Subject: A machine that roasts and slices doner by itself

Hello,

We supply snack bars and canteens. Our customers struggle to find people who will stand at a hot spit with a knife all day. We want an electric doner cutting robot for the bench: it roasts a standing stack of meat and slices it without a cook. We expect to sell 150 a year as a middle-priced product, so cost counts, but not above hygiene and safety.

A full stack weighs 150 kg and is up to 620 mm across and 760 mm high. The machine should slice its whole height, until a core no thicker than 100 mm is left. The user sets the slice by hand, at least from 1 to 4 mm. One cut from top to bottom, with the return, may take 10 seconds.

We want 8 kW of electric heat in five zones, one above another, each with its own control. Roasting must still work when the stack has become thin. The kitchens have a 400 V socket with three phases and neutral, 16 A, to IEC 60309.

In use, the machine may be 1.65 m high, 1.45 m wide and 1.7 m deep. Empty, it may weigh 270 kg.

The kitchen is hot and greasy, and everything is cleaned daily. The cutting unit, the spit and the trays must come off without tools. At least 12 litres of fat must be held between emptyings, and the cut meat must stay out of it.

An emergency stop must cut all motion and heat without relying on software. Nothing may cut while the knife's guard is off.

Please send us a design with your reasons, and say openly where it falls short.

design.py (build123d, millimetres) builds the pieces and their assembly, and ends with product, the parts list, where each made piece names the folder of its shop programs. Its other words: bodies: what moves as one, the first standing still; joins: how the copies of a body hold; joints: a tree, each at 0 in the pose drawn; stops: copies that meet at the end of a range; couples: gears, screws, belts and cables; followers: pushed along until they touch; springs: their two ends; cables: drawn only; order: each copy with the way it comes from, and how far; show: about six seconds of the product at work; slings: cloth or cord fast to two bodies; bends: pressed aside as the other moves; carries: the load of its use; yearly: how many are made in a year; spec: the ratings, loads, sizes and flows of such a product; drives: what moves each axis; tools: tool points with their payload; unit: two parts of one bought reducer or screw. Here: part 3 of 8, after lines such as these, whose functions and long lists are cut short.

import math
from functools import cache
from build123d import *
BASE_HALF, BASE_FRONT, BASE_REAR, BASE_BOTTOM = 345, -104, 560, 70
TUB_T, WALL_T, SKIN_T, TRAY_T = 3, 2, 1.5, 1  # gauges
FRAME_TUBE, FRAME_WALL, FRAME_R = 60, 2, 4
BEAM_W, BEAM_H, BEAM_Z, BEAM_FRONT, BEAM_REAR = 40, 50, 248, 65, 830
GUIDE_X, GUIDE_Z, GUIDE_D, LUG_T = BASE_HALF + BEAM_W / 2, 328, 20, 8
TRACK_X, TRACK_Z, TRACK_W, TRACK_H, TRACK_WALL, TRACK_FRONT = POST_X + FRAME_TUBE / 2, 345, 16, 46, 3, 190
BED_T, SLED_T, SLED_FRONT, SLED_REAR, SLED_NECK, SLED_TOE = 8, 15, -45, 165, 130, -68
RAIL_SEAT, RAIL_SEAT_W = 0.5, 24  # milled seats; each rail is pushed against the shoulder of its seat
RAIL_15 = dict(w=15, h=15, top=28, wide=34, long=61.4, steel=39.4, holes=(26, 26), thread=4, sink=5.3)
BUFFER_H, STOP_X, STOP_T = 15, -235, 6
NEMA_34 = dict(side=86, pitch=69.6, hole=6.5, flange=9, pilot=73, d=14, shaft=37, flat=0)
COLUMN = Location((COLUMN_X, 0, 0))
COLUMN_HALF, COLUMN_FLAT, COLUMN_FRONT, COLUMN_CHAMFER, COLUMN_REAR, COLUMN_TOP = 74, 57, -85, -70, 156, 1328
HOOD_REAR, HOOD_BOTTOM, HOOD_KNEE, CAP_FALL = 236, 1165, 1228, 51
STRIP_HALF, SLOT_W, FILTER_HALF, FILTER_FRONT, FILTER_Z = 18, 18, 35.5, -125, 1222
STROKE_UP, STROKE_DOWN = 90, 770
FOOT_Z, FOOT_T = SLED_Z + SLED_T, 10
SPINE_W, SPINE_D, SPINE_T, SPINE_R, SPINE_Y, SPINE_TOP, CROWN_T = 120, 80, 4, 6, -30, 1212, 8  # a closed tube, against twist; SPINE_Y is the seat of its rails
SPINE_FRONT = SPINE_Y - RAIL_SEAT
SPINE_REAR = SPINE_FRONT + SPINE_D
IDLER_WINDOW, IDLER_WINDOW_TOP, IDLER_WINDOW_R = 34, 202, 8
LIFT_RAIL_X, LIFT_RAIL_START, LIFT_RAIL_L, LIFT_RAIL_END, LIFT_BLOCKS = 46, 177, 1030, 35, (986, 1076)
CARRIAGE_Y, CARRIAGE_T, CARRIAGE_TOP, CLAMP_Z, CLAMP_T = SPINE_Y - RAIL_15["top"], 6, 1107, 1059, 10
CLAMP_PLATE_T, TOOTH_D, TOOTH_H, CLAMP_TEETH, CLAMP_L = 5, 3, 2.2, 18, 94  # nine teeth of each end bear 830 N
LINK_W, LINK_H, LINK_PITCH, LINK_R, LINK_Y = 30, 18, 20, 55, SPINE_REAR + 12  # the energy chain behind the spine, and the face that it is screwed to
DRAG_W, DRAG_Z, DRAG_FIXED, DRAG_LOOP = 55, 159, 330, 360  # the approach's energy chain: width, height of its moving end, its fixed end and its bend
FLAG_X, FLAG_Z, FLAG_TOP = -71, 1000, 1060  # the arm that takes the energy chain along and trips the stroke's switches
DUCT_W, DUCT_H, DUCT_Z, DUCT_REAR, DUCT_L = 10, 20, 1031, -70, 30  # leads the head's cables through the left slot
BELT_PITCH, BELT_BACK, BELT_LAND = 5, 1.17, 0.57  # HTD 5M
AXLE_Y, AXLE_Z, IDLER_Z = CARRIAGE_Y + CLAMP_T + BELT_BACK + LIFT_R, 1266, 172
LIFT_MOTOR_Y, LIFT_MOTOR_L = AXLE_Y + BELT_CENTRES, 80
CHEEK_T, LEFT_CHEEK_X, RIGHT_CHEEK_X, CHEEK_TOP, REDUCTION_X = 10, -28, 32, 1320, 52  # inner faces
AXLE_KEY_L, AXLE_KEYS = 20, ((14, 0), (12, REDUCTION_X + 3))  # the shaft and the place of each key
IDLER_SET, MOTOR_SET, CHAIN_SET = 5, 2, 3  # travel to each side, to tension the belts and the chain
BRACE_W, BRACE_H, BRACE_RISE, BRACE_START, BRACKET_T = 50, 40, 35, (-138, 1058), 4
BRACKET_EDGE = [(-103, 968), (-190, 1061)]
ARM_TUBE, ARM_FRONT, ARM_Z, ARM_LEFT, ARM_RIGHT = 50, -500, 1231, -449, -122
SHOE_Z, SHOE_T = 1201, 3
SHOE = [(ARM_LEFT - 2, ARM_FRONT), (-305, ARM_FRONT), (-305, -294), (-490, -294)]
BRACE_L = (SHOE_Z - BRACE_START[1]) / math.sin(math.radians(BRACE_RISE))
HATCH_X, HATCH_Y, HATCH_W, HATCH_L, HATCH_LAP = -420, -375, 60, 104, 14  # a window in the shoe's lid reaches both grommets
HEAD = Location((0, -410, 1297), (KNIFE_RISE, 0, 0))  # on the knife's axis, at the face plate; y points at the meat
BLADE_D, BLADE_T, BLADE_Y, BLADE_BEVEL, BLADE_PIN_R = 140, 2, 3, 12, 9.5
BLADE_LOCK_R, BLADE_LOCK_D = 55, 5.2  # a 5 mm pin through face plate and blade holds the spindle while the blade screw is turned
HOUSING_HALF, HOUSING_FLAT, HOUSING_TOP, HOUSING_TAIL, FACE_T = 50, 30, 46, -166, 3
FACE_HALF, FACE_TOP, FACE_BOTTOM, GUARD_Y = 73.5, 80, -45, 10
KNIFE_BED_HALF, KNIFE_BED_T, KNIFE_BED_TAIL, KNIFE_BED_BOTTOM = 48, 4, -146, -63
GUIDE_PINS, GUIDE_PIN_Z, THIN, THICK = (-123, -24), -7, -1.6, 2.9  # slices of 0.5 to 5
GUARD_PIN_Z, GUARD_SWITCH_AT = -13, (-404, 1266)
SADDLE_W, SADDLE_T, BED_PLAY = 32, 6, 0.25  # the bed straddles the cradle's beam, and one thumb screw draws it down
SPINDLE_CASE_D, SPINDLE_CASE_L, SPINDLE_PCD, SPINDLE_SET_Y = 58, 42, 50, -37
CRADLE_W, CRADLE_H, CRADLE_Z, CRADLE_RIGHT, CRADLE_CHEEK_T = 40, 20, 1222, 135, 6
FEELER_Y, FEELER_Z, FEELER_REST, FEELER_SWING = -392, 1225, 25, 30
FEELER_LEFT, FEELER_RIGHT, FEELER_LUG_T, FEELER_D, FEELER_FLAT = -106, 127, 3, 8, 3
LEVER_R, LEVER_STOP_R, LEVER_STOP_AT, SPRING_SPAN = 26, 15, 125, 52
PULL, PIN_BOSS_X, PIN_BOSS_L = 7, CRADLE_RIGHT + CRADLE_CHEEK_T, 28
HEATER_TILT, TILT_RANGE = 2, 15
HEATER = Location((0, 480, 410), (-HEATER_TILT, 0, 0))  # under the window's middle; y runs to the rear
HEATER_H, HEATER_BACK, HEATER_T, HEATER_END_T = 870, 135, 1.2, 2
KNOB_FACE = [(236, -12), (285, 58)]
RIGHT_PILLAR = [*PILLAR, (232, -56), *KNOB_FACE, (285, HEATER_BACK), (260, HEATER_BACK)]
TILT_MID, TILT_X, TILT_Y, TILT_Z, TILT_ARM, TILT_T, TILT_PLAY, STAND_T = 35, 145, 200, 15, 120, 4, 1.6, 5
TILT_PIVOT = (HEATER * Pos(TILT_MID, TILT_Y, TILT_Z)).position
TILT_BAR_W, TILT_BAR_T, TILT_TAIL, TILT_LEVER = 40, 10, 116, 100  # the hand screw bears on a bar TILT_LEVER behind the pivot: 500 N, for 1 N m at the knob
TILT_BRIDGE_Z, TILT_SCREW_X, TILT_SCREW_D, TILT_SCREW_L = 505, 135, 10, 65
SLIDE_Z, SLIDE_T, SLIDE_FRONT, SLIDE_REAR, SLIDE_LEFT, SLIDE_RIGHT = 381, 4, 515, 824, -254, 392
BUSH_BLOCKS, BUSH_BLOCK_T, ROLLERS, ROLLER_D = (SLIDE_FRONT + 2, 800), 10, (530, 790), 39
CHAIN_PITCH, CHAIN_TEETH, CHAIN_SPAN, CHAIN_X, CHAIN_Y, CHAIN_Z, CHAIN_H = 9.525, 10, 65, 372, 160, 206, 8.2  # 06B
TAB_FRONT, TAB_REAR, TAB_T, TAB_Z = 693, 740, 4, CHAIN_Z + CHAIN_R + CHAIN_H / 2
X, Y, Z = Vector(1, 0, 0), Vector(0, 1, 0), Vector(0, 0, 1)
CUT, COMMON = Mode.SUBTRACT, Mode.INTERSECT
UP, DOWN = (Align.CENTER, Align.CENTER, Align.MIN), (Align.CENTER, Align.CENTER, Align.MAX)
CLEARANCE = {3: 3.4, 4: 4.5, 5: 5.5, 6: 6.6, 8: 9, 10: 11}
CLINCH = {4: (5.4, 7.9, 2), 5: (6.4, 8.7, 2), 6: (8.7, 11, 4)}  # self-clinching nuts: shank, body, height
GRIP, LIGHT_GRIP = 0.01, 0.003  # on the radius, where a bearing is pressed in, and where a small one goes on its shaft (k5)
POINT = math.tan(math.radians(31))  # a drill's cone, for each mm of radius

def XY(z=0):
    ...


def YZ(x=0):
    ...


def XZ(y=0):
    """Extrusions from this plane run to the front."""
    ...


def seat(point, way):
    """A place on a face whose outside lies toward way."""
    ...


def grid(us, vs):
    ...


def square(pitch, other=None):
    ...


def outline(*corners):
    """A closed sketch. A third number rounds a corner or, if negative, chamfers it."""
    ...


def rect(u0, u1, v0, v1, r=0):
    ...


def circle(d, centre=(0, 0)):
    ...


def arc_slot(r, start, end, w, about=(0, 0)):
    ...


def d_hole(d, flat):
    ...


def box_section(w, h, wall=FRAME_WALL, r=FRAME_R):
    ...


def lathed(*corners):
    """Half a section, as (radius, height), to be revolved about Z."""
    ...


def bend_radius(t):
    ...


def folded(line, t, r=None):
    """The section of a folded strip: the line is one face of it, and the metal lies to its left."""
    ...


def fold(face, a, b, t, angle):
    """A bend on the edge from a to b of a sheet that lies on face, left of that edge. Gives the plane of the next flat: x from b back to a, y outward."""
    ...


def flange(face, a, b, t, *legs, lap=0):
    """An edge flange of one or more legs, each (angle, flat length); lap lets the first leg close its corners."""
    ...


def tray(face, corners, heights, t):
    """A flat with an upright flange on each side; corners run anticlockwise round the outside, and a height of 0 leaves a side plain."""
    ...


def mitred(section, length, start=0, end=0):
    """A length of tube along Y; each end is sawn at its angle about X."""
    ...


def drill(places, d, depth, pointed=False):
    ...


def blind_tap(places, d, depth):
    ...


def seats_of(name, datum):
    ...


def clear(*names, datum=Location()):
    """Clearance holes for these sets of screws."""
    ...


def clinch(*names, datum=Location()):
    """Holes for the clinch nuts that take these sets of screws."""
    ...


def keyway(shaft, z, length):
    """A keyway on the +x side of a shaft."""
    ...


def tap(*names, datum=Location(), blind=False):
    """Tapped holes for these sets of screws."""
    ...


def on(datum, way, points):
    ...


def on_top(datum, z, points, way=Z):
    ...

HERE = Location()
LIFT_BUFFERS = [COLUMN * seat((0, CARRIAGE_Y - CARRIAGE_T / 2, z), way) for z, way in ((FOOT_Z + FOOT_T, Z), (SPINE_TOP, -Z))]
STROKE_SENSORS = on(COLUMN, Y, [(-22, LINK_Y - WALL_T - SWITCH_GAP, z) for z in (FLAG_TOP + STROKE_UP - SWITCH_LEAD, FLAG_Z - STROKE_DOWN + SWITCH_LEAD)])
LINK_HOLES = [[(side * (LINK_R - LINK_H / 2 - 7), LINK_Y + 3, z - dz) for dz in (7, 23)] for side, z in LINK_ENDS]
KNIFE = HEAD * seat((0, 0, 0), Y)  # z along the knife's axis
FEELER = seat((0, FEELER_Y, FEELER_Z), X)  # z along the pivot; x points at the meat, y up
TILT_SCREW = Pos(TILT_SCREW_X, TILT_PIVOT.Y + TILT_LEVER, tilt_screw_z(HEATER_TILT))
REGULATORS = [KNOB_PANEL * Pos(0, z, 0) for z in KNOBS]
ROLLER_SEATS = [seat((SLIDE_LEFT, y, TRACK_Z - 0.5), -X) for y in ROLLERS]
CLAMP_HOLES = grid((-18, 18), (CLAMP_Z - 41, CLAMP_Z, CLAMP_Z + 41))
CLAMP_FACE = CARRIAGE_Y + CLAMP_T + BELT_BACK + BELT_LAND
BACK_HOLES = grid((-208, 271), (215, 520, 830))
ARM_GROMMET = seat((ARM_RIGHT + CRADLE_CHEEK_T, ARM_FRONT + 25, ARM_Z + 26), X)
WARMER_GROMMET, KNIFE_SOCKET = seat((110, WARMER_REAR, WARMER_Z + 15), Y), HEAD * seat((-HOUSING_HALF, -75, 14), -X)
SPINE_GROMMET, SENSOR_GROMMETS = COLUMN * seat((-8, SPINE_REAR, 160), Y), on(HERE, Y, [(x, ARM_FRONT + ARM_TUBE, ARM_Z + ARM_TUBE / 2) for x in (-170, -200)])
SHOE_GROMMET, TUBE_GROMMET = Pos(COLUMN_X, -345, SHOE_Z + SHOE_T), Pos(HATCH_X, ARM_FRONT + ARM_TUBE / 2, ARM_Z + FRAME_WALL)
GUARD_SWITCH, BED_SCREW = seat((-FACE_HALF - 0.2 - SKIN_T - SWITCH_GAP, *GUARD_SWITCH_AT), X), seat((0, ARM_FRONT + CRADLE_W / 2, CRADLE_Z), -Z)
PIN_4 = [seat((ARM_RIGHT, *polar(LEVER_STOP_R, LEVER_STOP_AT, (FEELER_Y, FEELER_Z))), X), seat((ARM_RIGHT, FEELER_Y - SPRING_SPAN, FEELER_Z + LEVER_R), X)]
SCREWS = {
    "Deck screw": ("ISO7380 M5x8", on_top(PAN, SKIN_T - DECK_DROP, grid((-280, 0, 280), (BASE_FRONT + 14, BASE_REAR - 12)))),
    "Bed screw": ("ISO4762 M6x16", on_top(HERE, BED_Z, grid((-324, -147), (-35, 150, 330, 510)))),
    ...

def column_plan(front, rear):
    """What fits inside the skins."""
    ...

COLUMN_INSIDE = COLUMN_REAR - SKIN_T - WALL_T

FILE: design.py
def make_spine():
    foot, shoulder = FOOT_Z + FOOT_T, LIFT_RAIL_X - RAIL_15["w"] / 2
    with BuildPart() as spine:
        extrude(XY(foot) * Pos(0, SPINE_FRONT + SPINE_D / 2) * box_section(SPINE_W, SPINE_D, SPINE_T, SPINE_R), SPINE_TOP - foot)
        extrude([XZ(SPINE_Y) * rect(side * shoulder, side * SPINE_W, foot, SPINE_TOP) for side in (-1, 1)], RAIL_SEAT, mode=CUT)
        extrude(XZ(SPINE_FRONT + SPINE_T) * outline((-IDLER_WINDOW, foot), (IDLER_WINDOW, foot), *[(side * IDLER_WINDOW, IDLER_WINDOW_TOP, IDLER_WINDOW_R) for side in (1, -1)]), SPINE_T, mode=CUT)
        drill([COLUMN.inverse() * SPINE_GROMMET], 25, SPINE_T)
        drill(on(HERE, Y, [(x, SPINE_REAR, z) for x, z in CLAMP_HOLES]), 9, SPINE_D)  # a driver reaches the belt's clamp through these
        drill([COLUMN.inverse() * switch for switch in STROKE_SENSORS], 8, 20)
        tap("Lift rail screw", datum=COLUMN)
    return spine.part


def make_chain_anchor():
    x, _, z = LINK_HOLES[1][0]
    with BuildPart() as anchor:
        extrude(XZ(LINK_Y) * rect(x - 14, x + 14, z - 28, z + 12, 3), LINK_Y - SPINE_REAR)
        tap("Fixed end screw", datum=COLUMN)
    return anchor.part


def make_crown_plate():
    with BuildPart() as plate:
        extrude(XY(SPINE_TOP) * column_plan(-72, COLUMN_INSIDE), CROWN_T)
        extrude([XY(SPINE_TOP) * rect(-16, 16, AXLE_Y - 23, AXLE_Y + 23, 3), XY(SPINE_TOP) * rect(-55, 20, 18, 44, 8)], CROWN_T, mode=CUT)  # for the belt and the cables
        clear("Cheek screw", datum=COLUMN)
        tap("Column back screw", datum=COLUMN, blind=True)
        drill([COLUMN.inverse() * LIFT_BUFFERS[1]], 6, CROWN_T)
    return plate.part


def bearing_cheek(x, side, rear):
    """Carries a 6001 in a pocket in its inner face."""
    extrude(YZ(x) * outline((-58, SPINE_TOP + CROWN_T), (rear, SPINE_TOP + CROWN_T), (rear, CHEEK_TOP, -14), (-58, CHEEK_TOP, 6)), side * CHEEK_T)
    drill([seat((x, AXLE_Y, AXLE_Z), X * -side)], 28 - 2 * GRIP, 8)
    drill([seat((x, AXLE_Y, AXLE_Z), X * -side)], 23, CHEEK_T)
    tap("Cheek screw", "Cap frame screw", datum=COLUMN, blind=True)


def make_left_cheek():
    with BuildPart() as cheek:
        bearing_cheek(LEFT_CHEEK_X, -1, 66)
        tap("Encoder screw", datum=COLUMN)
    return cheek.part


def make_motor_cheek():
    with BuildPart() as cheek:
        bearing_cheek(RIGHT_CHEEK_X, 1, 168)
        for (y, z), r in [((0, 0), NEMA_34["pilot"] / 2 + 0.2)] + [(hole, 3.6) for hole in square(NEMA_34["pitch"])]:  # the motor slides to tension its belt
            extrude(YZ(RIGHT_CHEEK_X) * Pos(LIFT_MOTOR_Y + y, AXLE_Z + z) * rect(-r - MOTOR_SET, r + MOTOR_SET, -r, r, r), CHEEK_T, mode=CUT)
    return cheek.part


def make_lift_axle():
    with BuildPart() as axle:
        seat_r, left, right = 6 + LIGHT_GRIP, LEFT_CHEEK_X - CHEEK_T, RIGHT_CHEEK_X + CHEEK_T
        revolve(lathed((0, -64), (5.99, -64, -0.5), (5.99, left), (seat_r, left + 1), (seat_r, LEFT_CHEEK_X), (7, LEFT_CHEEK_X, -0.3), (7, RIGHT_CHEEK_X, -0.3), (seat_r, RIGHT_CHEEK_X), (seat_r, right - 1), (5.99, right), (5.99, 68, -0.5), (0, 68)), Axis.Z)
        extrude([keyway(shaft, z, AXLE_KEY_L) for shaft, z in AXLE_KEYS], 5, mode=CUT)
    return axle.part


def make_idler_ear():
    foot = FOOT_Z + FOOT_T
    with BuildPart() as ear:
        extrude(YZ() * outline((AXLE_Y - 21, foot), (AXLE_Y + 21, foot), (AXLE_Y + 21, IDLER_Z + 20, 4), (AXLE_Y - 21, IDLER_Z + 20, 4)), 3)
        r, low = CLEARANCE[6] / 2, IDLER_Z - IDLER_SET  # the idler's bolt goes in from the front, and is clamped where the belt is taut
        extrude(YZ() * outline((AXLE_Y - 21, low - r), (AXLE_Y + r, low - r, r), (AXLE_Y + r, IDLER_Z + IDLER_SET + r, r), (AXLE_Y - r, IDLER_Z + IDLER_SET + r, r), (AXLE_Y - r, low + r, 1), (AXLE_Y - 21, low + r)), 3, mode=CUT)
    return ear.part


def column_skin(side):
    line = [(STRIP_HALF + SLOT_W, COLUMN_FRONT), (COLUMN_FLAT, COLUMN_FRONT), (COLUMN_HALF, COLUMN_CHAMFER), (COLUMN_HALF, COLUMN_REAR), (50, COLUMN_REAR)]
    extrude(XY(BASE_BOTTOM) * folded([(side * x, y) for x, y in line][::side], SKIN_T), COLUMN_TOP - BASE_BOTTOM)
    extrude(YZ() * rect(COLUMN_REAR - 2 * SKIN_T, COLUMN_REAR, SPINE_TOP + CROWN_T, COLUMN_TOP), COLUMN_HALF, both=True, mode=CUT)  # open to the hood
    clear("Skin screw", "Skin foot screw", datum=COLUMN)


def make_right_skin():
    with BuildPart() as skin:
        column_skin(1)
        extrude(YZ(COLUMN_FLAT) * rect(SLED_FRONT - 2, SLED_NECK + 2, BASE_BOTTOM - 5, FOOT_Z + 1, 2), 20, mode=CUT)  # over the sled
    return skin.part


def make_left_skin():
    with BuildPart() as skin:
        column_skin(-1)
    return skin.part


def make_column_back():
    with BuildPart() as back:
        extrude(XZ(COLUMN_REAR - SKIN_T) * rect(-70, 70, BASE_BOTTOM, SPINE_TOP + CROWN_T + 2, 2), WALL_T)
        extrude(XZ(COLUMN_REAR - SKIN_T) * rect(RIGHT_CHEEK_X - 2, RIGHT_CHEEK_X + CHEEK_T + 2, SPINE_TOP + CROWN_T - 1, CHEEK_TOP, 1), WALL_T, mode=CUT)
        extrude(XZ(COLUMN_REAR - SKIN_T) * rect(-DRAG_W / 2, DRAG_W / 2, DRAG_Z - LINK_H / 2, DRAG_Z + LINK_H / 2, 2), WALL_T, mode=CUT)  # wider than the chain's inside, so no cable touches it
        clear("Column back screw", "Skin foot screw", datum=COLUMN)
        clinch("Skin screw", "Drag flange screw", datum=COLUMN)
    return back.part


STRIP_LIP = -68


def make_front_strip():  # its head is folded back under the cap, and hangs on the cap's three edge screws
    wide, top = STRIP_HALF + SLOT_W - 0.3, COLUMN_TOP - 2 * SKIN_T
    half = [(STRIP_HALF, BASE_BOTTOM), (STRIP_HALF, SPINE_TOP + 3), (wide, SPINE_TOP + 3), (wide, top)]
    with BuildPart() as strip:
        extrude(XZ(COLUMN_FRONT + SKIN_T) * outline(*half, *[(-x, z) for x, z in half[::-1]]), SKIN_T)
        flange(XZ(COLUMN_FRONT + SKIN_T), (wide, top), (-wide, top), SKIN_T, (-90, STRIP_LIP - COLUMN_FRONT - 2 * SKIN_T))
        extrude([XZ(COLUMN_FRONT + SKIN_T) * rect(-24, 24, z - 3, z + 3, 3) for z in range(1250, 1300, 12)], SKIN_T, mode=CUT)  # air from the filter
        clear("Strip screw", datum=COLUMN)
        clinch("Cap edge screw", datum=COLUMN)
    return strip.part


LIP_W = 14


def make_slot_lip():
    with BuildPart() as lip:
        extrude(XZ(COLUMN_FRONT + 2 * SKIN_T) * rect(-LIP_W / 2, LIP_W / 2, FOOT_Z + FOOT_T + 2, SPINE_TOP + 6), SKIN_T)
    return lip.part


def make_cap_frame():
    with BuildPart() as frame:
        extrude(XY(CHEEK_TOP) * column_plan(COLUMN_FRONT + SKIN_T, COLUMN_INSIDE - 2), COLUMN_TOP - CHEEK_TOP)
        extrude(XY(CHEEK_TOP) * rect(-52, 24, 28, 131, 10), COLUMN_TOP - CHEEK_TOP, mode=CUT)
        extrude(XY(CHEEK_TOP) * rect(-STRIP_HALF - SLOT_W - 0.5, STRIP_HALF + SLOT_W + 0.5, 2 * COLUMN_FRONT, STRIP_LIP + 1, 1), COLUMN_TOP - CHEEK_TOP, mode=CUT)
        clear("Cap frame screw", datum=COLUMN)
        with Locations(*seats_of("Cap frame screw", COLUMN)):
            Cone(2.5, 5.65, 3.15, align=DOWN, mode=CUT)
        tap("Cap screw", "Cap bolt", datum=COLUMN)
    return frame.part


CAP_BEND = COLUMN_REAR - 2

def make_column_cap():
    corner = [(COLUMN_HALF, COLUMN_CHAMFER), (COLUMN_FLAT, COLUMN_FRONT)]
    with BuildPart() as cap:
        extrude(XY(COLUMN_TOP) * outline((-COLUMN_HALF, CAP_BEND), (COLUMN_HALF, CAP_BEND), *corner, *[(-x, y) for x, y in corner[::-1]]), WALL_T)
        flange(XY(COLUMN_TOP), (COLUMN_HALF, CAP_BEND), (-COLUMN_HALF, CAP_BEND), WALL_T, (-CAP_FALL, 127))
        clear("Cap screw", "Cap edge screw", "Cap bolt", datum=COLUMN)
    return cap.part


def make_motor_hood():
    slope, crown, rear = math.tan(math.radians(CAP_FALL)), CAP_BEND + WALL_T * math.tan(math.radians(CAP_FALL / 2)), HOOD_REAR - 2 * SKIN_T
    step = SPINE_TOP + CROWN_T + 1
    with BuildPart() as hood:
        extrude(XY(HOOD_BOTTOM) * folded([(COLUMN_HALF, COLUMN_REAR + 0.3), (COLUMN_HALF, HOOD_REAR), (-COLUMN_HALF, HOOD_REAR), (-COLUMN_HALF, COLUMN_REAR + 0.3)], SKIN_T), HOOD_KNEE - 1 - HOOD_BOTTOM)
        half = COLUMN_HALF - 2 * SKIN_T  # a slotted floor keeps fingers from the belt
        flange(XZ(HOOD_REAR), (-half, HOOD_BOTTOM), (half, HOOD_BOTTOM), SKIN_T, (90, rear - COLUMN_REAR - 1))
        extrude([XY(HOOD_BOTTOM) * rect(x - 2, x + 2, COLUMN_REAR + 14, rear - 14, 2) for x in range(-54, 55, 12)], -2 * SKIN_T, mode=CUT)
        for x in (-COLUMN_HALF, COLUMN_HALF - SKIN_T):
            extrude(YZ(x) * outline((CAP_BEND - 0.7, step), (rear, step), (rear, COLUMN_TOP - (rear - crown) * slope), (crown, COLUMN_TOP, WALL_T), (CAP_BEND - 0.7, COLUMN_TOP)), SKIN_T)
    return hood.part


def make_filter_box():
    half, knee, back = FILTER_HALF - 2 * SKIN_T, 1303, COLUMN_FRONT
    with BuildPart() as box:
        extrude(XY(FILTER_Z) * folded([(-FILTER_HALF, back), (-FILTER_HALF, FILTER_FRONT), (FILTER_HALF, FILTER_FRONT), (FILTER_HALF, back)], SKIN_T), knee - FILTER_Z)
        flange(XZ(FILTER_FRONT + SKIN_T), (half, knee), (-half, knee), SKIN_T, (-62, 41))
        for x in (-FILTER_HALF, FILTER_HALF - SKIN_T):
            extrude(YZ(x) * outline((FILTER_FRONT + 2 * SKIN_T, knee), (back, knee), (back, knee + 22), (FILTER_FRONT + 2 * SKIN_T, knee + 3)), SKIN_T)
        clear("Filter screw", datum=COLUMN)
    return box.part


def make_filter_shelf():
    with BuildPart() as shelf:
        extrude(YZ(-33) * folded([(FILTER_FRONT + SKIN_T, FILTER_Z + 21), (FILTER_FRONT + SKIN_T, FILTER_Z), (COLUMN_FRONT, FILTER_Z)], WALL_T), 66)
        extrude([XY(FILTER_Z) * rect(x - 3, x + 3, FILTER_FRONT + 13, COLUMN_FRONT - 6, 3) for x in range(-24, 25, 12)], WALL_T, mode=CUT)
        clinch("Filter screw", datum=COLUMN)
    return shelf.part


# ---------------------------------------------------------------- carriage and arm
def make_lift_carriage():
    tail = FOOT_Z + FOOT_T + BUFFER_H + STROKE_DOWN
    half = [(12, tail, 2), (40, 930), (66, 952, 3), (66, CARRIAGE_TOP + 7, 3), (23, CARRIAGE_TOP + 7, 1), (23, CARRIAGE_TOP, 1)]
    with BuildPart() as plate:
        extrude(XZ(CARRIAGE_Y) * outline(*half, *[(-c[0], *c[1:]) for c in half[::-1]]), CARRIAGE_T)
        extrude(XZ(CARRIAGE_Y) * rect(-47, -24, DUCT_Z - 9, DUCT_Z + 9, 4), CARRIAGE_T, mode=CUT)  # the head's cables
        clear("Carriage screw", datum=COLUMN)
        tap("Clamp screw", "Chain arm screw", datum=COLUMN)
    return plate.part


def make_chain_arm():  # reaches round the spine; the head's cables are tied to its inner face
    front = CARRIAGE_Y - CARRIAGE_T - WALL_T
    with BuildPart() as arm:
        extrude(XY(FLAG_Z) * folded([(-14, LINK_Y), (FLAG_X, LINK_Y), (FLAG_X, front), (-49, front)], WALL_T), FLAG_TOP - FLAG_Z)
        extrude([YZ(FLAG_X) * rect(front - 5, -40, *zs) for zs in ((FLAG_Z, DUCT_Z - 20), (DUCT_Z + 20, FLAG_TOP))], 30, mode=CUT)
        drill(on(HERE, -X, [(FLAG_X, y, DUCT_Z + dz) for y, dz in grid((-25, 15), (-9, 19))]), 4.5, WALL_T)  # for the ties
        clear("Chain arm screw", datum=COLUMN)
        drill(seats_of("Moving end screw", COLUMN), CLINCH[4][0], 8)
    return arm.part


def make_cable_duct():  # the cables travel with it, and its edges are tumbled round
    with BuildPart() as duct:
        mitred(box_section(DUCT_W, DUCT_H, 1, 2), DUCT_L)
    return duct.part


def make_clamp_block():
    with BuildPart() as block:
        extrude(XZ(CARRIAGE_Y + CLAMP_T) * rect(-25, 25, CLAMP_Z - CLAMP_L / 2, CLAMP_Z + CLAMP_L / 2, 3), CLAMP_T)
        clear("Clamp screw", datum=COLUMN)
    return block.part


CLAMP_GROOVE = 25.5
CLAMP_GROOVES = [(k - (CLAMP_TEETH - 1) / 2) * BELT_PITCH for k in range(CLAMP_TEETH)]


def make_clamp_plate():  # its grooves take both ends of the belt
    with BuildPart() as plate:
        extrude(XZ(CLAMP_FACE + CLAMP_PLATE_T) * rect(-25, 25, CLAMP_Z - CLAMP_L / 2, CLAMP_Z + CLAMP_L / 2, 3), CLAMP_PLATE_T)
        extrude([XZ(CLAMP_FACE + TOOTH_H) * Pos(0, CLAMP_Z + z) * rect(-(CLAMP_GROOVE + TOOTH_D) / 2, (CLAMP_GROOVE + TOOTH_D) / 2, -TOOTH_D / 2, TOOTH_D / 2, TOOTH_D / 2) for z in CLAMP_GROOVES], TOOTH_H, mode=CUT)
        clear("Clamp screw", datum=COLUMN)
    return plate.part


def bracket_side(x):
    root = CARRIAGE_Y - CARRIAGE_T
    extrude(YZ(x) * outline(*BRACKET_EDGE, (-163, 1097, 3), (root, 1097), (root, BRACKET_EDGE[0][1])), BRACKET_T)


def make_bracket_side():
    with BuildPart() as side:
        bracket_side(BRACE_W / 2)
    return side.part


def make_duct_side():  # the bracket's left side, notched for the duct
    with BuildPart() as side:
        bracket_side(-BRACE_W / 2 - BRACKET_T)
        extrude(YZ() * rect(DUCT_REAR - DUCT_L - 16, 0, DUCT_Z - DUCT_H / 2, DUCT_Z + DUCT_H / 2, 4), -BRACE_W, mode=CUT)
    return side.part


def make_bracket_web():
    (y0, z0), (y1, z1) = BRACKET_EDGE
    with BuildPart() as web:
        extrude(Plane((0, y0, z0), X, (0, z1 - z0, y0 - y1)) * rect(-BRACE_W / 2, BRACE_W / 2, -math.dist(*BRACKET_EDGE), 0), BRACKET_T)
    return web.part


def make_brace():
    with BuildPart() as brace:
        mitred(box_section(BRACE_W, BRACE_H), BRACE_L, end=90 - BRACE_RISE)
    return brace.part


def make_arm_shoe():
    with BuildPart() as shoe:
        tray(XY(SHOE_Z), SHOE, [ARM_Z - SHOE_Z, ARM_Z - SHOE_Z, 0, ARM_Z - SHOE_Z], SHOE_T)
        drill([SHOE_GROMMET], 25, SHOE_T)  # for the cables
    return shoe.part


def make_shoe_lid():
    front = ARM_FRONT + ARM_TUBE
    left = SHOE[0][0] + (SHOE[3][0] - SHOE[0][0]) * ARM_TUBE / (SHOE[3][1] - SHOE[0][1])
    with BuildPart() as lid:
        extrude(XY(ARM_Z) * outline((left, front), (SHOE[1][0], front), SHOE[2], SHOE[3]), WALL_T)
        flange(XY(ARM_Z), SHOE[2], SHOE[3], WALL_T, (-90, ARM_Z - SHOE_Z - WALL_T))
        extrude(XY(ARM_Z) * Pos(HATCH_X, HATCH_Y) * rect(-HATCH_W / 2, HATCH_W / 2, -HATCH_L / 2, HATCH_L / 2, 6), WALL_T, mode=CUT)
        clinch("Hatch screw")
    return lid.part


def make_shoe_hatch():
    with BuildPart() as hatch:
        extrude(XY(ARM_Z + WALL_T) * Pos(HATCH_X, HATCH_Y) * rect(-HATCH_W / 2 - 8, HATCH_W / 2 + 8, -HATCH_L / 2 - HATCH_LAP, HATCH_L / 2 + HATCH_LAP, 5), WALL_T)
        clear("Hatch screw")
    return hatch.part


def make_cross_arm():
    with BuildPart() as arm:
        extrude(YZ(ARM_LEFT) * Pos(ARM_FRONT + ARM_TUBE / 2, ARM_Z + ARM_TUBE / 2) * box_section(ARM_TUBE, ARM_TUBE, r=3), ARM_RIGHT - ARM_LEFT)
        drill([TUBE_GROMMET], 25, FRAME_WALL)  # for the cables
        drill(SENSOR_GROMMETS, 11, FRAME_WALL)
        drill(SCREWS["Arm cap screw"][1], CLEARANCE[4], FRAME_WALL)
    return arm.part


def make_arm_cap():  # a tongue inside the arm takes its screw, so it comes off for wiring
    face, rear, z = YZ(ARM_LEFT - WALL_T), ARM_FRONT + ARM_TUBE, ARM_Z + ARM_TUBE / 2
    root = rear - FRAME_WALL - 2 * WALL_T
    with BuildPart() as cap:
        extrude(face * rect(ARM_FRONT, rear, ARM_Z, ARM_Z + ARM_TUBE, 3), WALL_T)
        extrude(face * rect(root - 1.5, rear + 1, z - 12, z + 12, 1), WALL_T, mode=CUT)
        extrude(face * rect(root - 2, root, z - 10, z + 10), WALL_T)
        flange(face, (root, z - 10), (root, z + 10), WALL_T, (90, 21))
        clinch("Arm cap screw")
    return cap.part


def make_sensor_cheek():
    with BuildPart() as cheek:
        extrude(YZ(ARM_RIGHT) * outline((ARM_FRONT, CRADLE_Z - 6, 2), (FEELER_Y - 30, FEELER_Z - 18, 20), (FEELER_Y + 16, FEELER_Z - 18, 12), (FEELER_Y + 16, FEELER_Z + 24, 12), (GUARD_SWITCH_AT[0] + 12, ARM_Z + ARM_TUBE, 12), (ARM_FRONT, ARM_Z + ARM_TUBE, 3)), CRADLE_CHEEK_T)
        drill([FEELER * Pos(0, 0, ARM_RIGHT + CRADLE_CHEEK_T)], 13, CRADLE_CHEEK_T)
        drill([ARM_GROMMET], 13, CRADLE_CHEEK_T)  # the motor's cable
        drill([seat((ARM_RIGHT, *GUARD_SWITCH_AT), -X)], 12, CRADLE_CHEEK_T)  # M12 x 1, for the guard's switch
        drill([pin * Pos(0, 0, CRADLE_CHEEK_T) for pin in PIN_4], 4, CRADLE_CHEEK_T)
        tap("Sensor screw")
    return cheek.part


def make_cradle_beam():
    left = ARM_RIGHT + CRADLE_CHEEK_T
    with BuildPart() as beam:
        extrude(YZ(left) * Pos(ARM_FRONT + CRADLE_W / 2, CRADLE_Z + CRADLE_H / 2) * box_section(CRADLE_W, CRADLE_H, r=3), CRADLE_RIGHT - left)
        clear("Shield screw")
        drill([BED_SCREW], 5, FRAME_WALL)  # tapped, so that the slackened thumb screw stays in the beam
        drill([BED_SCREW * seat((0, 0, -CRADLE_H), -Z)], CLEARANCE[5], FRAME_WALL)
    return beam.part


def make_pin_cheek():
    with BuildPart() as cheek:
        extrude(YZ(CRADLE_RIGHT) * outline((ARM_FRONT + 2, CRADLE_Z - 4, 2), (FEELER_Y - 30, FEELER_Z - 14, 20), (FEELER_Y + 14, FEELER_Z - 14, 8), (FEELER_Y + 14, FEELER_Z + 16, 8), (ARM_FRONT + 2, CRADLE_Z + CRADLE_H + 6, 2)), CRADLE_CHEEK_T)
        drill([FEELER * Pos(0, 0, PIN_BOSS_X)], 10.2, CRADLE_CHEEK_T)
    return cheek.part


def make_pin_boss():
    with BuildPart() as boss:
        revolve(lathed((5.1, 0), (10, 0, -0.5), (10, PIN_BOSS_L, -1), (3.1, PIN_BOSS_L), (3.1, PIN_BOSS_L - 3), (4.5, PIN_BOSS_L - 3), (4.5, PULL + 1), (5.1, PULL + 1)), Axis.Z)
    return boss.part


def make_pull_pin():
    collar = FEELER_RIGHT + FEELER_LUG_T + 0.3 - PIN_BOSS_X
    with BuildPart() as pin:
        revolve(lathed((0, collar - 3.1), (2.95, collar - 3.1, -0.5), (2.95, collar), (5, collar, -0.3), (5, 1, -0.3), (3, 1), (3, PIN_BOSS_L + 16, -0.8), (0, PIN_BOSS_L + 16)), Axis.Z)
    return pin.part


def make_pin_spring():
    with BuildPart() as spring:
        Cylinder(4.3, PIN_BOSS_L - 4, align=UP)
        Hole(3.5)
    return spring.part


def make_feeler_spring():
    with BuildPart() as spring:
        Cylinder(4, SPRING_SPAN - 4, align=UP)
        Hole(3)
    return spring.part


def make_feeler():
    with BuildPart() as strip:  # its upper edge lies on the pivot
        extrude(Pos(0, 0, FEELER_LEFT) * Rot(0, 0, FEELER_REST) * folded([(-9, -38), (0, -26), (0, 0)], WALL_T), FEELER_RIGHT - FEELER_LEFT)
    return strip.part


def feeler_lug():
    extrude(Rot(0, 0, FEELER_REST) * outline((8, 8, 7.5), (-8, 8, 7.5), (-8, -24, 3), (2, -24, 2), (8, -6, 8)), FEELER_LUG_T)


def make_drive_lug():
    with BuildPart() as lug:
        feeler_lug()
        extrude(d_hole(FEELER_D + 0.2, FEELER_FLAT + 0.1), FEELER_LUG_T, mode=CUT)
    return lug.part


def make_pin_lug():
    with BuildPart() as lug:
        feeler_lug()
        drill([Pos(0, 0, FEELER_LUG_T)], 6.1, FEELER_LUG_T)
    return lug.part


def make_feeler_lever():
    with BuildPart() as lever:
        extrude(outline((8, -8, 7), (6, LEVER_R + 6, 5), (-6, LEVER_R + 6, 4), (-23, 14, 8), (-23, -2, 4), (-6, -8, 7)), FEELER_LUG_T)
        extrude(d_hole(FEELER_D + 0.2, FEELER_FLAT + 0.1), FEELER_LUG_T, mode=CUT)
        extrude(arc_slot(LEVER_STOP_R, LEVER_STOP_AT + 0.75, LEVER_STOP_AT + FEELER_SWING - 0.75, 4.4), FEELER_LUG_T, mode=CUT)
        drill([Pos(0, LEVER_R, FEELER_LUG_T)], 4, FEELER_LUG_T)
    return lever.part


FEELER_SHOULDER = FEELER_LEFT - 2 * FEELER_LUG_T


def make_feeler_shaft():
    with BuildPart() as shaft:
        revolve(lathed((0, ARM_RIGHT - 12), (4 + LIGHT_GRIP, ARM_RIGHT - 12, -0.4), (4 + LIGHT_GRIP, ARM_RIGHT), (5, ARM_RIGHT), (5, FEELER_SHOULDER), (FEELER_D / 2, FEELER_SHOULDER), (FEELER_D / 2, FEELER_LEFT - 0.2, -0.4), (0, FEELER_LEFT - 0.2)), Axis.Z)
        extrude(XY(FEELER_SHOULDER) * rect(-5, 5, FEELER_FLAT, 5), 2 * FEELER_LUG_T, mode=CUT)
    return shaft.part


def make_feeler_boss():  # holds two 688 bearings
    with BuildPart() as boss:
        revolve(lathed((8 - GRIP / 2, ARM_RIGHT, -0.3), (16, ARM_RIGHT, -0.5), (16, ARM_RIGHT - 14, -0.5), (6.5, ARM_RIGHT - 14), (6.5, ARM_RIGHT - 10), (8 - GRIP / 2, ARM_RIGHT - 10)), Axis.Z)
        clear("Sensor screw", datum=FEELER)
    return boss.part


def make_splash_shield():
    face, side, right, top, knee, edge = XZ(ARM_FRONT), YZ(PIN_BOSS_X), PIN_BOSS_X - SKIN_T, 1257, 1172, -375
    root, notch = ARM_FRONT + SKIN_T, HOUSING_HALF + 4
    with BuildPart() as shield:
        window = [(notch, 1221, 1), (108, 1221, 1), (108, 1211, 1), (76, 1211, 1), (76, 1195, 4), (-notch, 1195, 4)]
        ear = [(-notch, 1245, 2), (-100, 1245, 3), (-112, 1270, 3), (-140, 1270, -6), (-140, 1218, -6), (-112, 1218, 2)]
        extrude(face * outline((-112, knee), (right, knee), (right, top), (notch, top), *window, *ear), SKIN_T)
        extrude(fold(face, (-112, knee), (right, knee), SKIN_T, -21) * outline((0, 0), (right + 112, 0), (right + 104, 64, 2), (0, 64)), SKIN_T)
        flange(face, (right, top), (notch, top), SKIN_T, (-90, 45))
        fold(face, (right, knee), (right, top), SKIN_T, -90)
        extrude(side * outline((root, top), (root, knee), (-476, 1111), (-412, 1111), (edge, 1140), (edge, FEELER_Z - 12), (FEELER_Y - 12, FEELER_Z - 12, 11), (FEELER_Y - 12, FEELER_Z + 12, 11), (edge, FEELER_Z + 12), (edge, 1326), (edge - 6, 1343), (-425, 1343), (-482, 1278)), SKIN_T)
        flange(side, (edge - 6, 1343), (-425, 1343), SKIN_T, (-70, 14))
        clear("Shield screw")
    return shield.part


# ---------------------------------------------------------------- cutting unit
GUIDE_SCREWS = [HEAD * seat((side * KNIFE_BED_HALF, y, GUIDE_PIN_Z), X * side) for side in (1, -1) for y in GUIDE_PINS]
GUARD_SCREWS = [HEAD * seat((side * (FACE_HALF + 0.2 + SKIN_T), -12, 66), X * side) for side in (1, -1)]
GUARD_PINS = [HEAD * seat((side * FACE_HALF, -12, GUARD_PIN_Z), X * side) for side in (1, -1)]


def make_bed_side():
    half, top = CRADLE_W / 2 + BED_PLAY, CRADLE_H + BED_PLAY
    notch = [(side * y, z, r) for side in (-1, 1) for y, z, r in [(half + 6, -26, 0), (half, 4, 0), (half, top, 2)][::-side]]  # open below, with a lead-in
    with BuildPart() as side:
        extrude(YZ(KNIFE_BED_HALF) * outline((KNIFE_BED_TAIL, KNIFE_BED_BOTTOM), (-58, KNIFE_BED_BOTTOM), (-10, -28), (-10, 2, 3), (KNIFE_BED_TAIL, 2, 3)), -KNIFE_BED_T)
        extrude(HEAD.inverse() * Pos(BED_SCREW.position) * (YZ() * outline(*notch)), KNIFE_BED_HALF, both=True, mode=CUT)
        drill([HEAD.inverse() * place for place in GUIDE_SCREWS[:2]], 4, KNIFE_BED_T)
    return side.part


def make_saddle():  # with the plug pulled and the thumb screw out of it, the whole unit lifts off and keeps its slice
    half = KNIFE_BED_HALF - KNIFE_BED_T
    with BuildPart() as saddle:
        extrude(rect(-half, half, 2 - SADDLE_W / 2, 2 + SADDLE_W / 2), SADDLE_T)
        Hole(2.5)
    return saddle.part


def make_bed_tail():
    half = KNIFE_BED_HALF - KNIFE_BED_T
    with BuildPart() as tail:
        extrude(YZ(-half) * folded([(KNIFE_BED_TAIL, 12), (KNIFE_BED_TAIL, KNIFE_BED_BOTTOM), (-117, KNIFE_BED_BOTTOM)], 3), 2 * half)
        drill([seat((0, KNIFE_BED_TAIL, 0), -Y)], CLEARANCE[6], 3)
        extrude(XY(KNIFE_BED_BOTTOM) * rect(-30, 30, KNIFE_BED_TAIL + 14, KNIFE_BED_TAIL + 21, 3.5), 3, mode=CUT)  # drain
    return tail.part


HOUSING = [(HOUSING_HALF, -36), (HOUSING_HALF, HOUSING_TOP - 20), (HOUSING_FLAT, HOUSING_TOP), (-HOUSING_FLAT, HOUSING_TOP), (-HOUSING_HALF, HOUSING_TOP - 20), (-HOUSING_HALF, -36)]
HOUSING_SKIRT = -19


def make_motor_housing():
    with BuildPart() as housing:
        extrude(XZ(-FACE_T) * folded(HOUSING, SKIN_T), -FACE_T - HOUSING_TAIL)
        extrude(YZ() * outline((HOUSING_TAIL, HOUSING_SKIRT), (-85, HOUSING_SKIRT - 4), (-FACE_T, -36), (-FACE_T, -40), (HOUSING_TAIL, -40)), HOUSING_HALF, both=True, mode=CUT)
        extrude([YZ() * rect(y - THICK - 2.75, y - THIN + 2.75, GUIDE_PIN_Z - 2.85, GUIDE_PIN_Z + 2.85, 2.75) for y in GUIDE_PINS], HOUSING_HALF, both=True, mode=CUT)
        drill([HEAD.inverse() * KNIFE_SOCKET], 16.2, SKIN_T)  # the unit is unplugged here to be washed
    return housing.part


def make_housing_tail():
    with BuildPart() as tail:
        extrude(XZ(HOUSING_TAIL) * outline((HOUSING_HALF, HOUSING_SKIRT), *[(*c, 3) for c in HOUSING[1:-1]], (-HOUSING_HALF, HOUSING_SKIRT)), WALL_T)
        drill([seat((0, HOUSING_TAIL, 0), Y)], 6.2, WALL_T)
        drill([seat((16, HOUSING_TAIL, -10), Y)], 5, WALL_T)
    return tail.part


def make_face_plate():
    with BuildPart() as plate:
        extrude(XY(FACE_BOTTOM) * folded([(FACE_HALF, -19), (FACE_HALF, 0), (-FACE_HALF, 0), (-FACE_HALF, -19)], FACE_T), FACE_TOP - FACE_BOTTOM)
        extrude(XZ() * rect(-FACE_HALF - 5, 8.5 - FACE_HALF, FACE_BOTTOM - 5, GUARD_PIN_Z - 6, 1.5), 19, mode=CUT)  # here the switch sees the guard alone
        drill([seat((0, 0, 0), Y)], 27, FACE_T)
        drill([seat((0, 0, BLADE_LOCK_R), Y)], BLADE_LOCK_D, FACE_T)
        drill([HEAD.inverse() * place for place in GUARD_SCREWS], CLINCH[5][0], 6)
        clear("Face screw", datum=HEAD)
        drill([HEAD.inverse() * place for place in GUARD_PINS], 3, FACE_T)
    return plate.part


def make_blade_guard():
    half, front, top = FACE_HALF + 0.2 + SKIN_T, GUARD_Y + SKIN_T, FACE_TOP + 3
    with BuildPart() as guard:
        extrude(XY(FACE_BOTTOM) * folded([(half, -19), (half, front), (-half, front), (-half, -19)], SKIN_T), top - FACE_BOTTOM)
        flange(XZ(front), (half - 2 * SKIN_T, top), (2 * SKIN_T - half, top), SKIN_T, (90, 20))
        extrude(YZ() * rect(-24, -9.8, GUARD_PIN_Z - 2.2, GUARD_PIN_Z + 2.2, 2.2), half, both=True, mode=CUT)  # hooks over the pins
        extrude(XZ(front) * circle(110, (0, -BLADE_D / 2)), SKIN_T, mode=CUT)  # clears the meat above the cut
        drill([HEAD.inverse() * place for place in GUARD_SCREWS], CLEARANCE[5], SKIN_T)
    return guard.part


def make_guard_screw():
    with BuildPart() as screw:
        revolve(lathed((0, -7), (2.5, -7, -0.6), (2.5, -1.6), (1.9, -1.6), (1.9, 0), (5, 0), (5, 5), (10, 5, -1), (10, 11, -1.5), (0, 11)), Axis.Z)
    return screw.part


def make_thickness_screw():
    with BuildPart() as screw:  # M6, so a turn is a millimetre of slice
        revolve(lathed((0, -31), (3, -31, -0.8), (3, -2.85), (2.5, -2.85), (2.5, -2.1), (3, -2.1), (3, 0.6), (5, 0.6), (5, 11), (10.5, 11, -1), (10.5, 19, -1.5), (0, 19)), Axis.Z)
    return screw.part


def make_spindle_case():  # seats for a 15 x 24 seal and two 6001
    rear, r = -FACE_T - SPINDLE_CASE_L, SPINDLE_CASE_D / 2
    with BuildPart() as case:
        revolve(lathed((12, -FACE_T, -0.5), (r, -FACE_T, -0.5), (r, rear, -0.5), (14 - GRIP / 2, rear, -0.5), (14 - GRIP / 2, -10), (12, -10)), Axis.Z)
        tap("Face screw", "Knife motor screw", datum=KNIFE, blind=True)
        drill(seats_of("Spindle plug", KNIFE), 5, r - 12)
    return case.part


def make_bearing_retainer():
    rear = -FACE_T - SPINDLE_CASE_L
    with BuildPart() as retainer:
        revolve(lathed((11.5, -26), (13.95, -26, -0.5), (13.95, rear), (SPINDLE_CASE_D / 2, rear, -0.3), (SPINDLE_CASE_D / 2, rear - 3, -0.3), (11.5, rear - 3)), Axis.Z)
        clear("Knife motor screw", datum=KNIFE)
        drill([seat((0, 14, SPINDLE_SET_Y), Y)], 5, 4)
    return retainer.part


def make_knife_spindle():
    with BuildPart() as spindle:
        revolve(lathed((0, -26 + 3 * POINT), (3, -26), (3, -44), (6 + LIGHT_GRIP, -44, -0.5), (6 + LIGHT_GRIP, -27.1), (5.75, -27.1), (5.75, -26), (6 + LIGHT_GRIP, -26), (6 + LIGHT_GRIP, -10), (7.5, -10, -0.5), (7.5, -1), (13, -1, -0.3), (13, BLADE_Y, -0.3), (5.95, BLADE_Y), (5.95, BLADE_Y + BLADE_T - 0.3, -0.3), (0, BLADE_Y + BLADE_T - 0.3)), Axis.Z)
        blind_tap([Pos(0, 0, BLADE_Y + BLADE_T)], 6, 11)
        drill([Pos(BLADE_PIN_R, 0, BLADE_Y)], 3, 4)
        drill(seats_of("Spindle set screw", KNIFE), 3, 5)
    return spindle.part


def make_blade():
    r, top = BLADE_D / 2, BLADE_Y + BLADE_T
    with BuildPart() as blade:
        revolve(lathed((6.05, BLADE_Y), (r - BLADE_T / math.tan(math.radians(BLADE_BEVEL)), BLADE_Y), (r, top), (6.05, top)), Axis.Z)
        drill([Pos(BLADE_PIN_R, 0, top)], 3.2, BLADE_T)
        drill(on_top(HERE, top, grid((0,), (-BLADE_LOCK_R, BLADE_LOCK_R))), BLADE_LOCK_D, BLADE_T)
    return blade.part


def make_blade_screw():
    with BuildPart() as screw:  # a pin drives the blade, which turns the way that tightens this screw
        revolve(lathed((0, -8), (3, -8, -0.8), (3, -2), (2.3, -2), (2.3, 0), (10, 0), (10, 3.7, -1.5), (0, 3.7)), Axis.Z)
        drill([Pos(0, y, 3.7) for y in (-6, 6)], 3, 3.7)  # for a pin spanner
    return screw.part


# ---------------------------------------------------------------- heater carriage
def make_heater_carriage():
    zone, face, low = bend_radius(SLIDE_T) + SLIDE_T, XY(SLIDE_Z - SLIDE_T), BEAM_Z + BEAM_H + 2
    left, right, top = SLIDE_LEFT + zone, SLIDE_RIGHT - zone, SLIDE_Z - zone
    with BuildPart() as carriage:
        extrude(face * rect(left, right, SLIDE_FRONT, SLIDE_REAR), SLIDE_T)
        flange(face, (left, SLIDE_REAR), (left, SLIDE_FRONT), SLIDE_T, (-90, top - TRACK_Z + 22))
        flange(face, (BASE_HALF - 10, SLIDE_REAR), (left, SLIDE_REAR), SLIDE_T, (-90, 30))
        fold(face, (right, SLIDE_FRONT), (right, SLIDE_REAR), SLIDE_T, -90)
        side = YZ(SLIDE_RIGHT - SLIDE_T)
        extrude(side * outline((SLIDE_FRONT, top), (SLIDE_FRONT, low - 42, 3), (SLIDE_REAR, low - 42, 3), (SLIDE_REAR, top)), SLIDE_T)
        extrude([side * rect(559, 682, low, 354, 2), side * rect(735, 796, low, 342, 2), side * rect(SLIDE_FRONT - 5, 533, low + 4, 336, 2)], SLIDE_T, mode=CUT)
        extrude(face * rect(215, 262, 666, 692, 3), SLIDE_T, mode=CUT)
        drill([ROLLER_SEATS[0] * Pos(-8, z) for z in (-14, 14)], CLEARANCE[4], SLIDE_T)  # spare fixing holes
        drill(ROLLER_SEATS, CLEARANCE[8], SLIDE_T)
        clear("Bush block bolt", "Tie bolt")
        tap("Chain tab screw", "Flange screw")
    return carriage.part


def make_bush_block():
    y = BUSH_BLOCKS[0]
    with BuildPart() as block:
        extrude(XZ(y + BUSH_BLOCK_T) * outline((GUIDE_X - 25, BEAM_Z + BEAM_H + 6, -11), (GUIDE_X + 22, BEAM_Z + BEAM_H + 6, 3), (GUIDE_X + 22, SLIDE_Z - SLIDE_T, -4), (GUIDE_X - 25, SLIDE_Z - SLIDE_T)), BUSH_BLOCK_T)
        drill([seat((GUIDE_X, y, GUIDE_Z), -Y)], 23, BUSH_BLOCK_T)
        tap("Bush block bolt", blind=True)
    return block.part


def make_bush_tie():
    with BuildPart() as tie:  # stiffens the carriage between its bush blocks
        extrude(XY(SLIDE_Z - SLIDE_T) * rect(GUIDE_X - 15, GUIDE_X + 15, BUSH_BLOCKS[0] + BUSH_BLOCK_T + 0.5, BUSH_BLOCKS[1] - 0.5, 2), -8)
        tap("Tie bolt")
    return tie.part


TAB_LEFT = CHAIN_X - 13


def make_chain_tab():
    with BuildPart() as tab:
        extrude(XZ(TAB_REAR) * folded([(TAB_LEFT, TAB_Z), (SLIDE_RIGHT + TAB_T, TAB_Z), (SLIDE_RIGHT + TAB_T, 284)], TAB_T), TAB_REAR - TAB_FRONT)
        clear("Chain tab screw")
        tap("Chain clamp screw")
    return tab.part


def make_chain_clamp():  # grips four links of the upper run against the tab
    with BuildPart() as clamp:
        extrude(XY(TAB_Z - CHAIN_H) * rect(TAB_LEFT, 2 * CHAIN_X - TAB_LEFT, TAB_FRONT + 4, TAB_REAR - 4, 2), -TAB_T)
        clear("Chain clamp screw")
    return clamp.part


def make_roller():
    with BuildPart() as roller:
        revolve(lathed((6.1, 0.5), (ROLLER_D / 2, 0.5, -1), (ROLLER_D / 2, 13, -1), (9.5, 13), (9.5, 9.5), (6.1, 9.5)), Axis.Z)
    return roller.part


def make_roller_axle():
    with BuildPart() as axle:
        revolve(lathed((0, -15), (4, -15, -1), (4, -2.6), (3, -2.6), (3, 0), (6, 0), (6, 9.8), (9, 9.8), (9, 12.5, -0.5), (0, 12.5)), Axis.Z)
    return axle.part

def make_tilt_stand():
    y, z = TILT_PIVOT.Y, TILT_PIVOT.Z
    rear, top, ledge = y + TILT_LEVER + TILT_BAR_W / 2 + 5, z + TILT_ARM + 18, TILT_BRIDGE_Z + TILT_BAR_T + 5
    with BuildPart() as stand:
        extrude(YZ() * outline((y - 24, SLIDE_Z), (rear, SLIDE_Z), (rear, ledge, 5), (rear - TILT_BAR_W - 5, ledge, 10), (y + 50, top, 18), (y - 18, top, 14)), STAND_T)
        extrude(YZ() * arc_slot(TILT_ARM, 90 - TILT_RANGE + 0.12, 90 - 0.12, 8.5, (y, z)), STAND_T, mode=CUT)
        drill([seat((STAND_T, y, z), X)], 10.2, STAND_T)
    return stand.part


def make_tilt_bridge():  # ties the stands, and is the hand screw's nut
    half, y = TILT_X + TILT_PLAY, TILT_SCREW.position.Y
    with BuildPart() as bridge:
        extrude(XY(TILT_BRIDGE_Z) * rect(TILT_MID - half, TILT_MID + half, y - TILT_BAR_W / 2, y + TILT_BAR_W / 2), TILT_BAR_T)
        drill([Pos(TILT_SCREW_X, y, TILT_BRIDGE_Z + TILT_BAR_T)], TILT_SCREW_D, TILT_BAR_T)
    return bridge.part


# ---------------------------------------------------------------- heater
PILLAR_H = HEATER_H - 2 * HEATER_END_T


def pillar(line):
    extrude(XY(HEATER_END_T) * folded(line, HEATER_T), PILLAR_H)
    drill([seat((x, HEATER_BACK, z), Y) for x, z in BACK_HOLES], CLINCH[5][0], HEATER_T)


PILOT_LAMP = seat((KNOB_FACE[1][0], 74, 60), X)


def make_right_pillar():
    with BuildPart() as right:
        pillar(RIGHT_PILLAR)
        drill([HEATER.inverse() * knob for knob in REGULATORS], 9, HEATER_T)
        extrude([HEATER.inverse() * knob * outline((0, 33), (2.5, 45), (-2.5, 45)) for knob in REGULATORS], -HEATER_T, mode=CUT)  # each knob's index is cut through
        drill([PILOT_LAMP], 10, HEATER_T)
        clear("Regulator screw", "Handle screw", datum=HEATER)
    return right.part
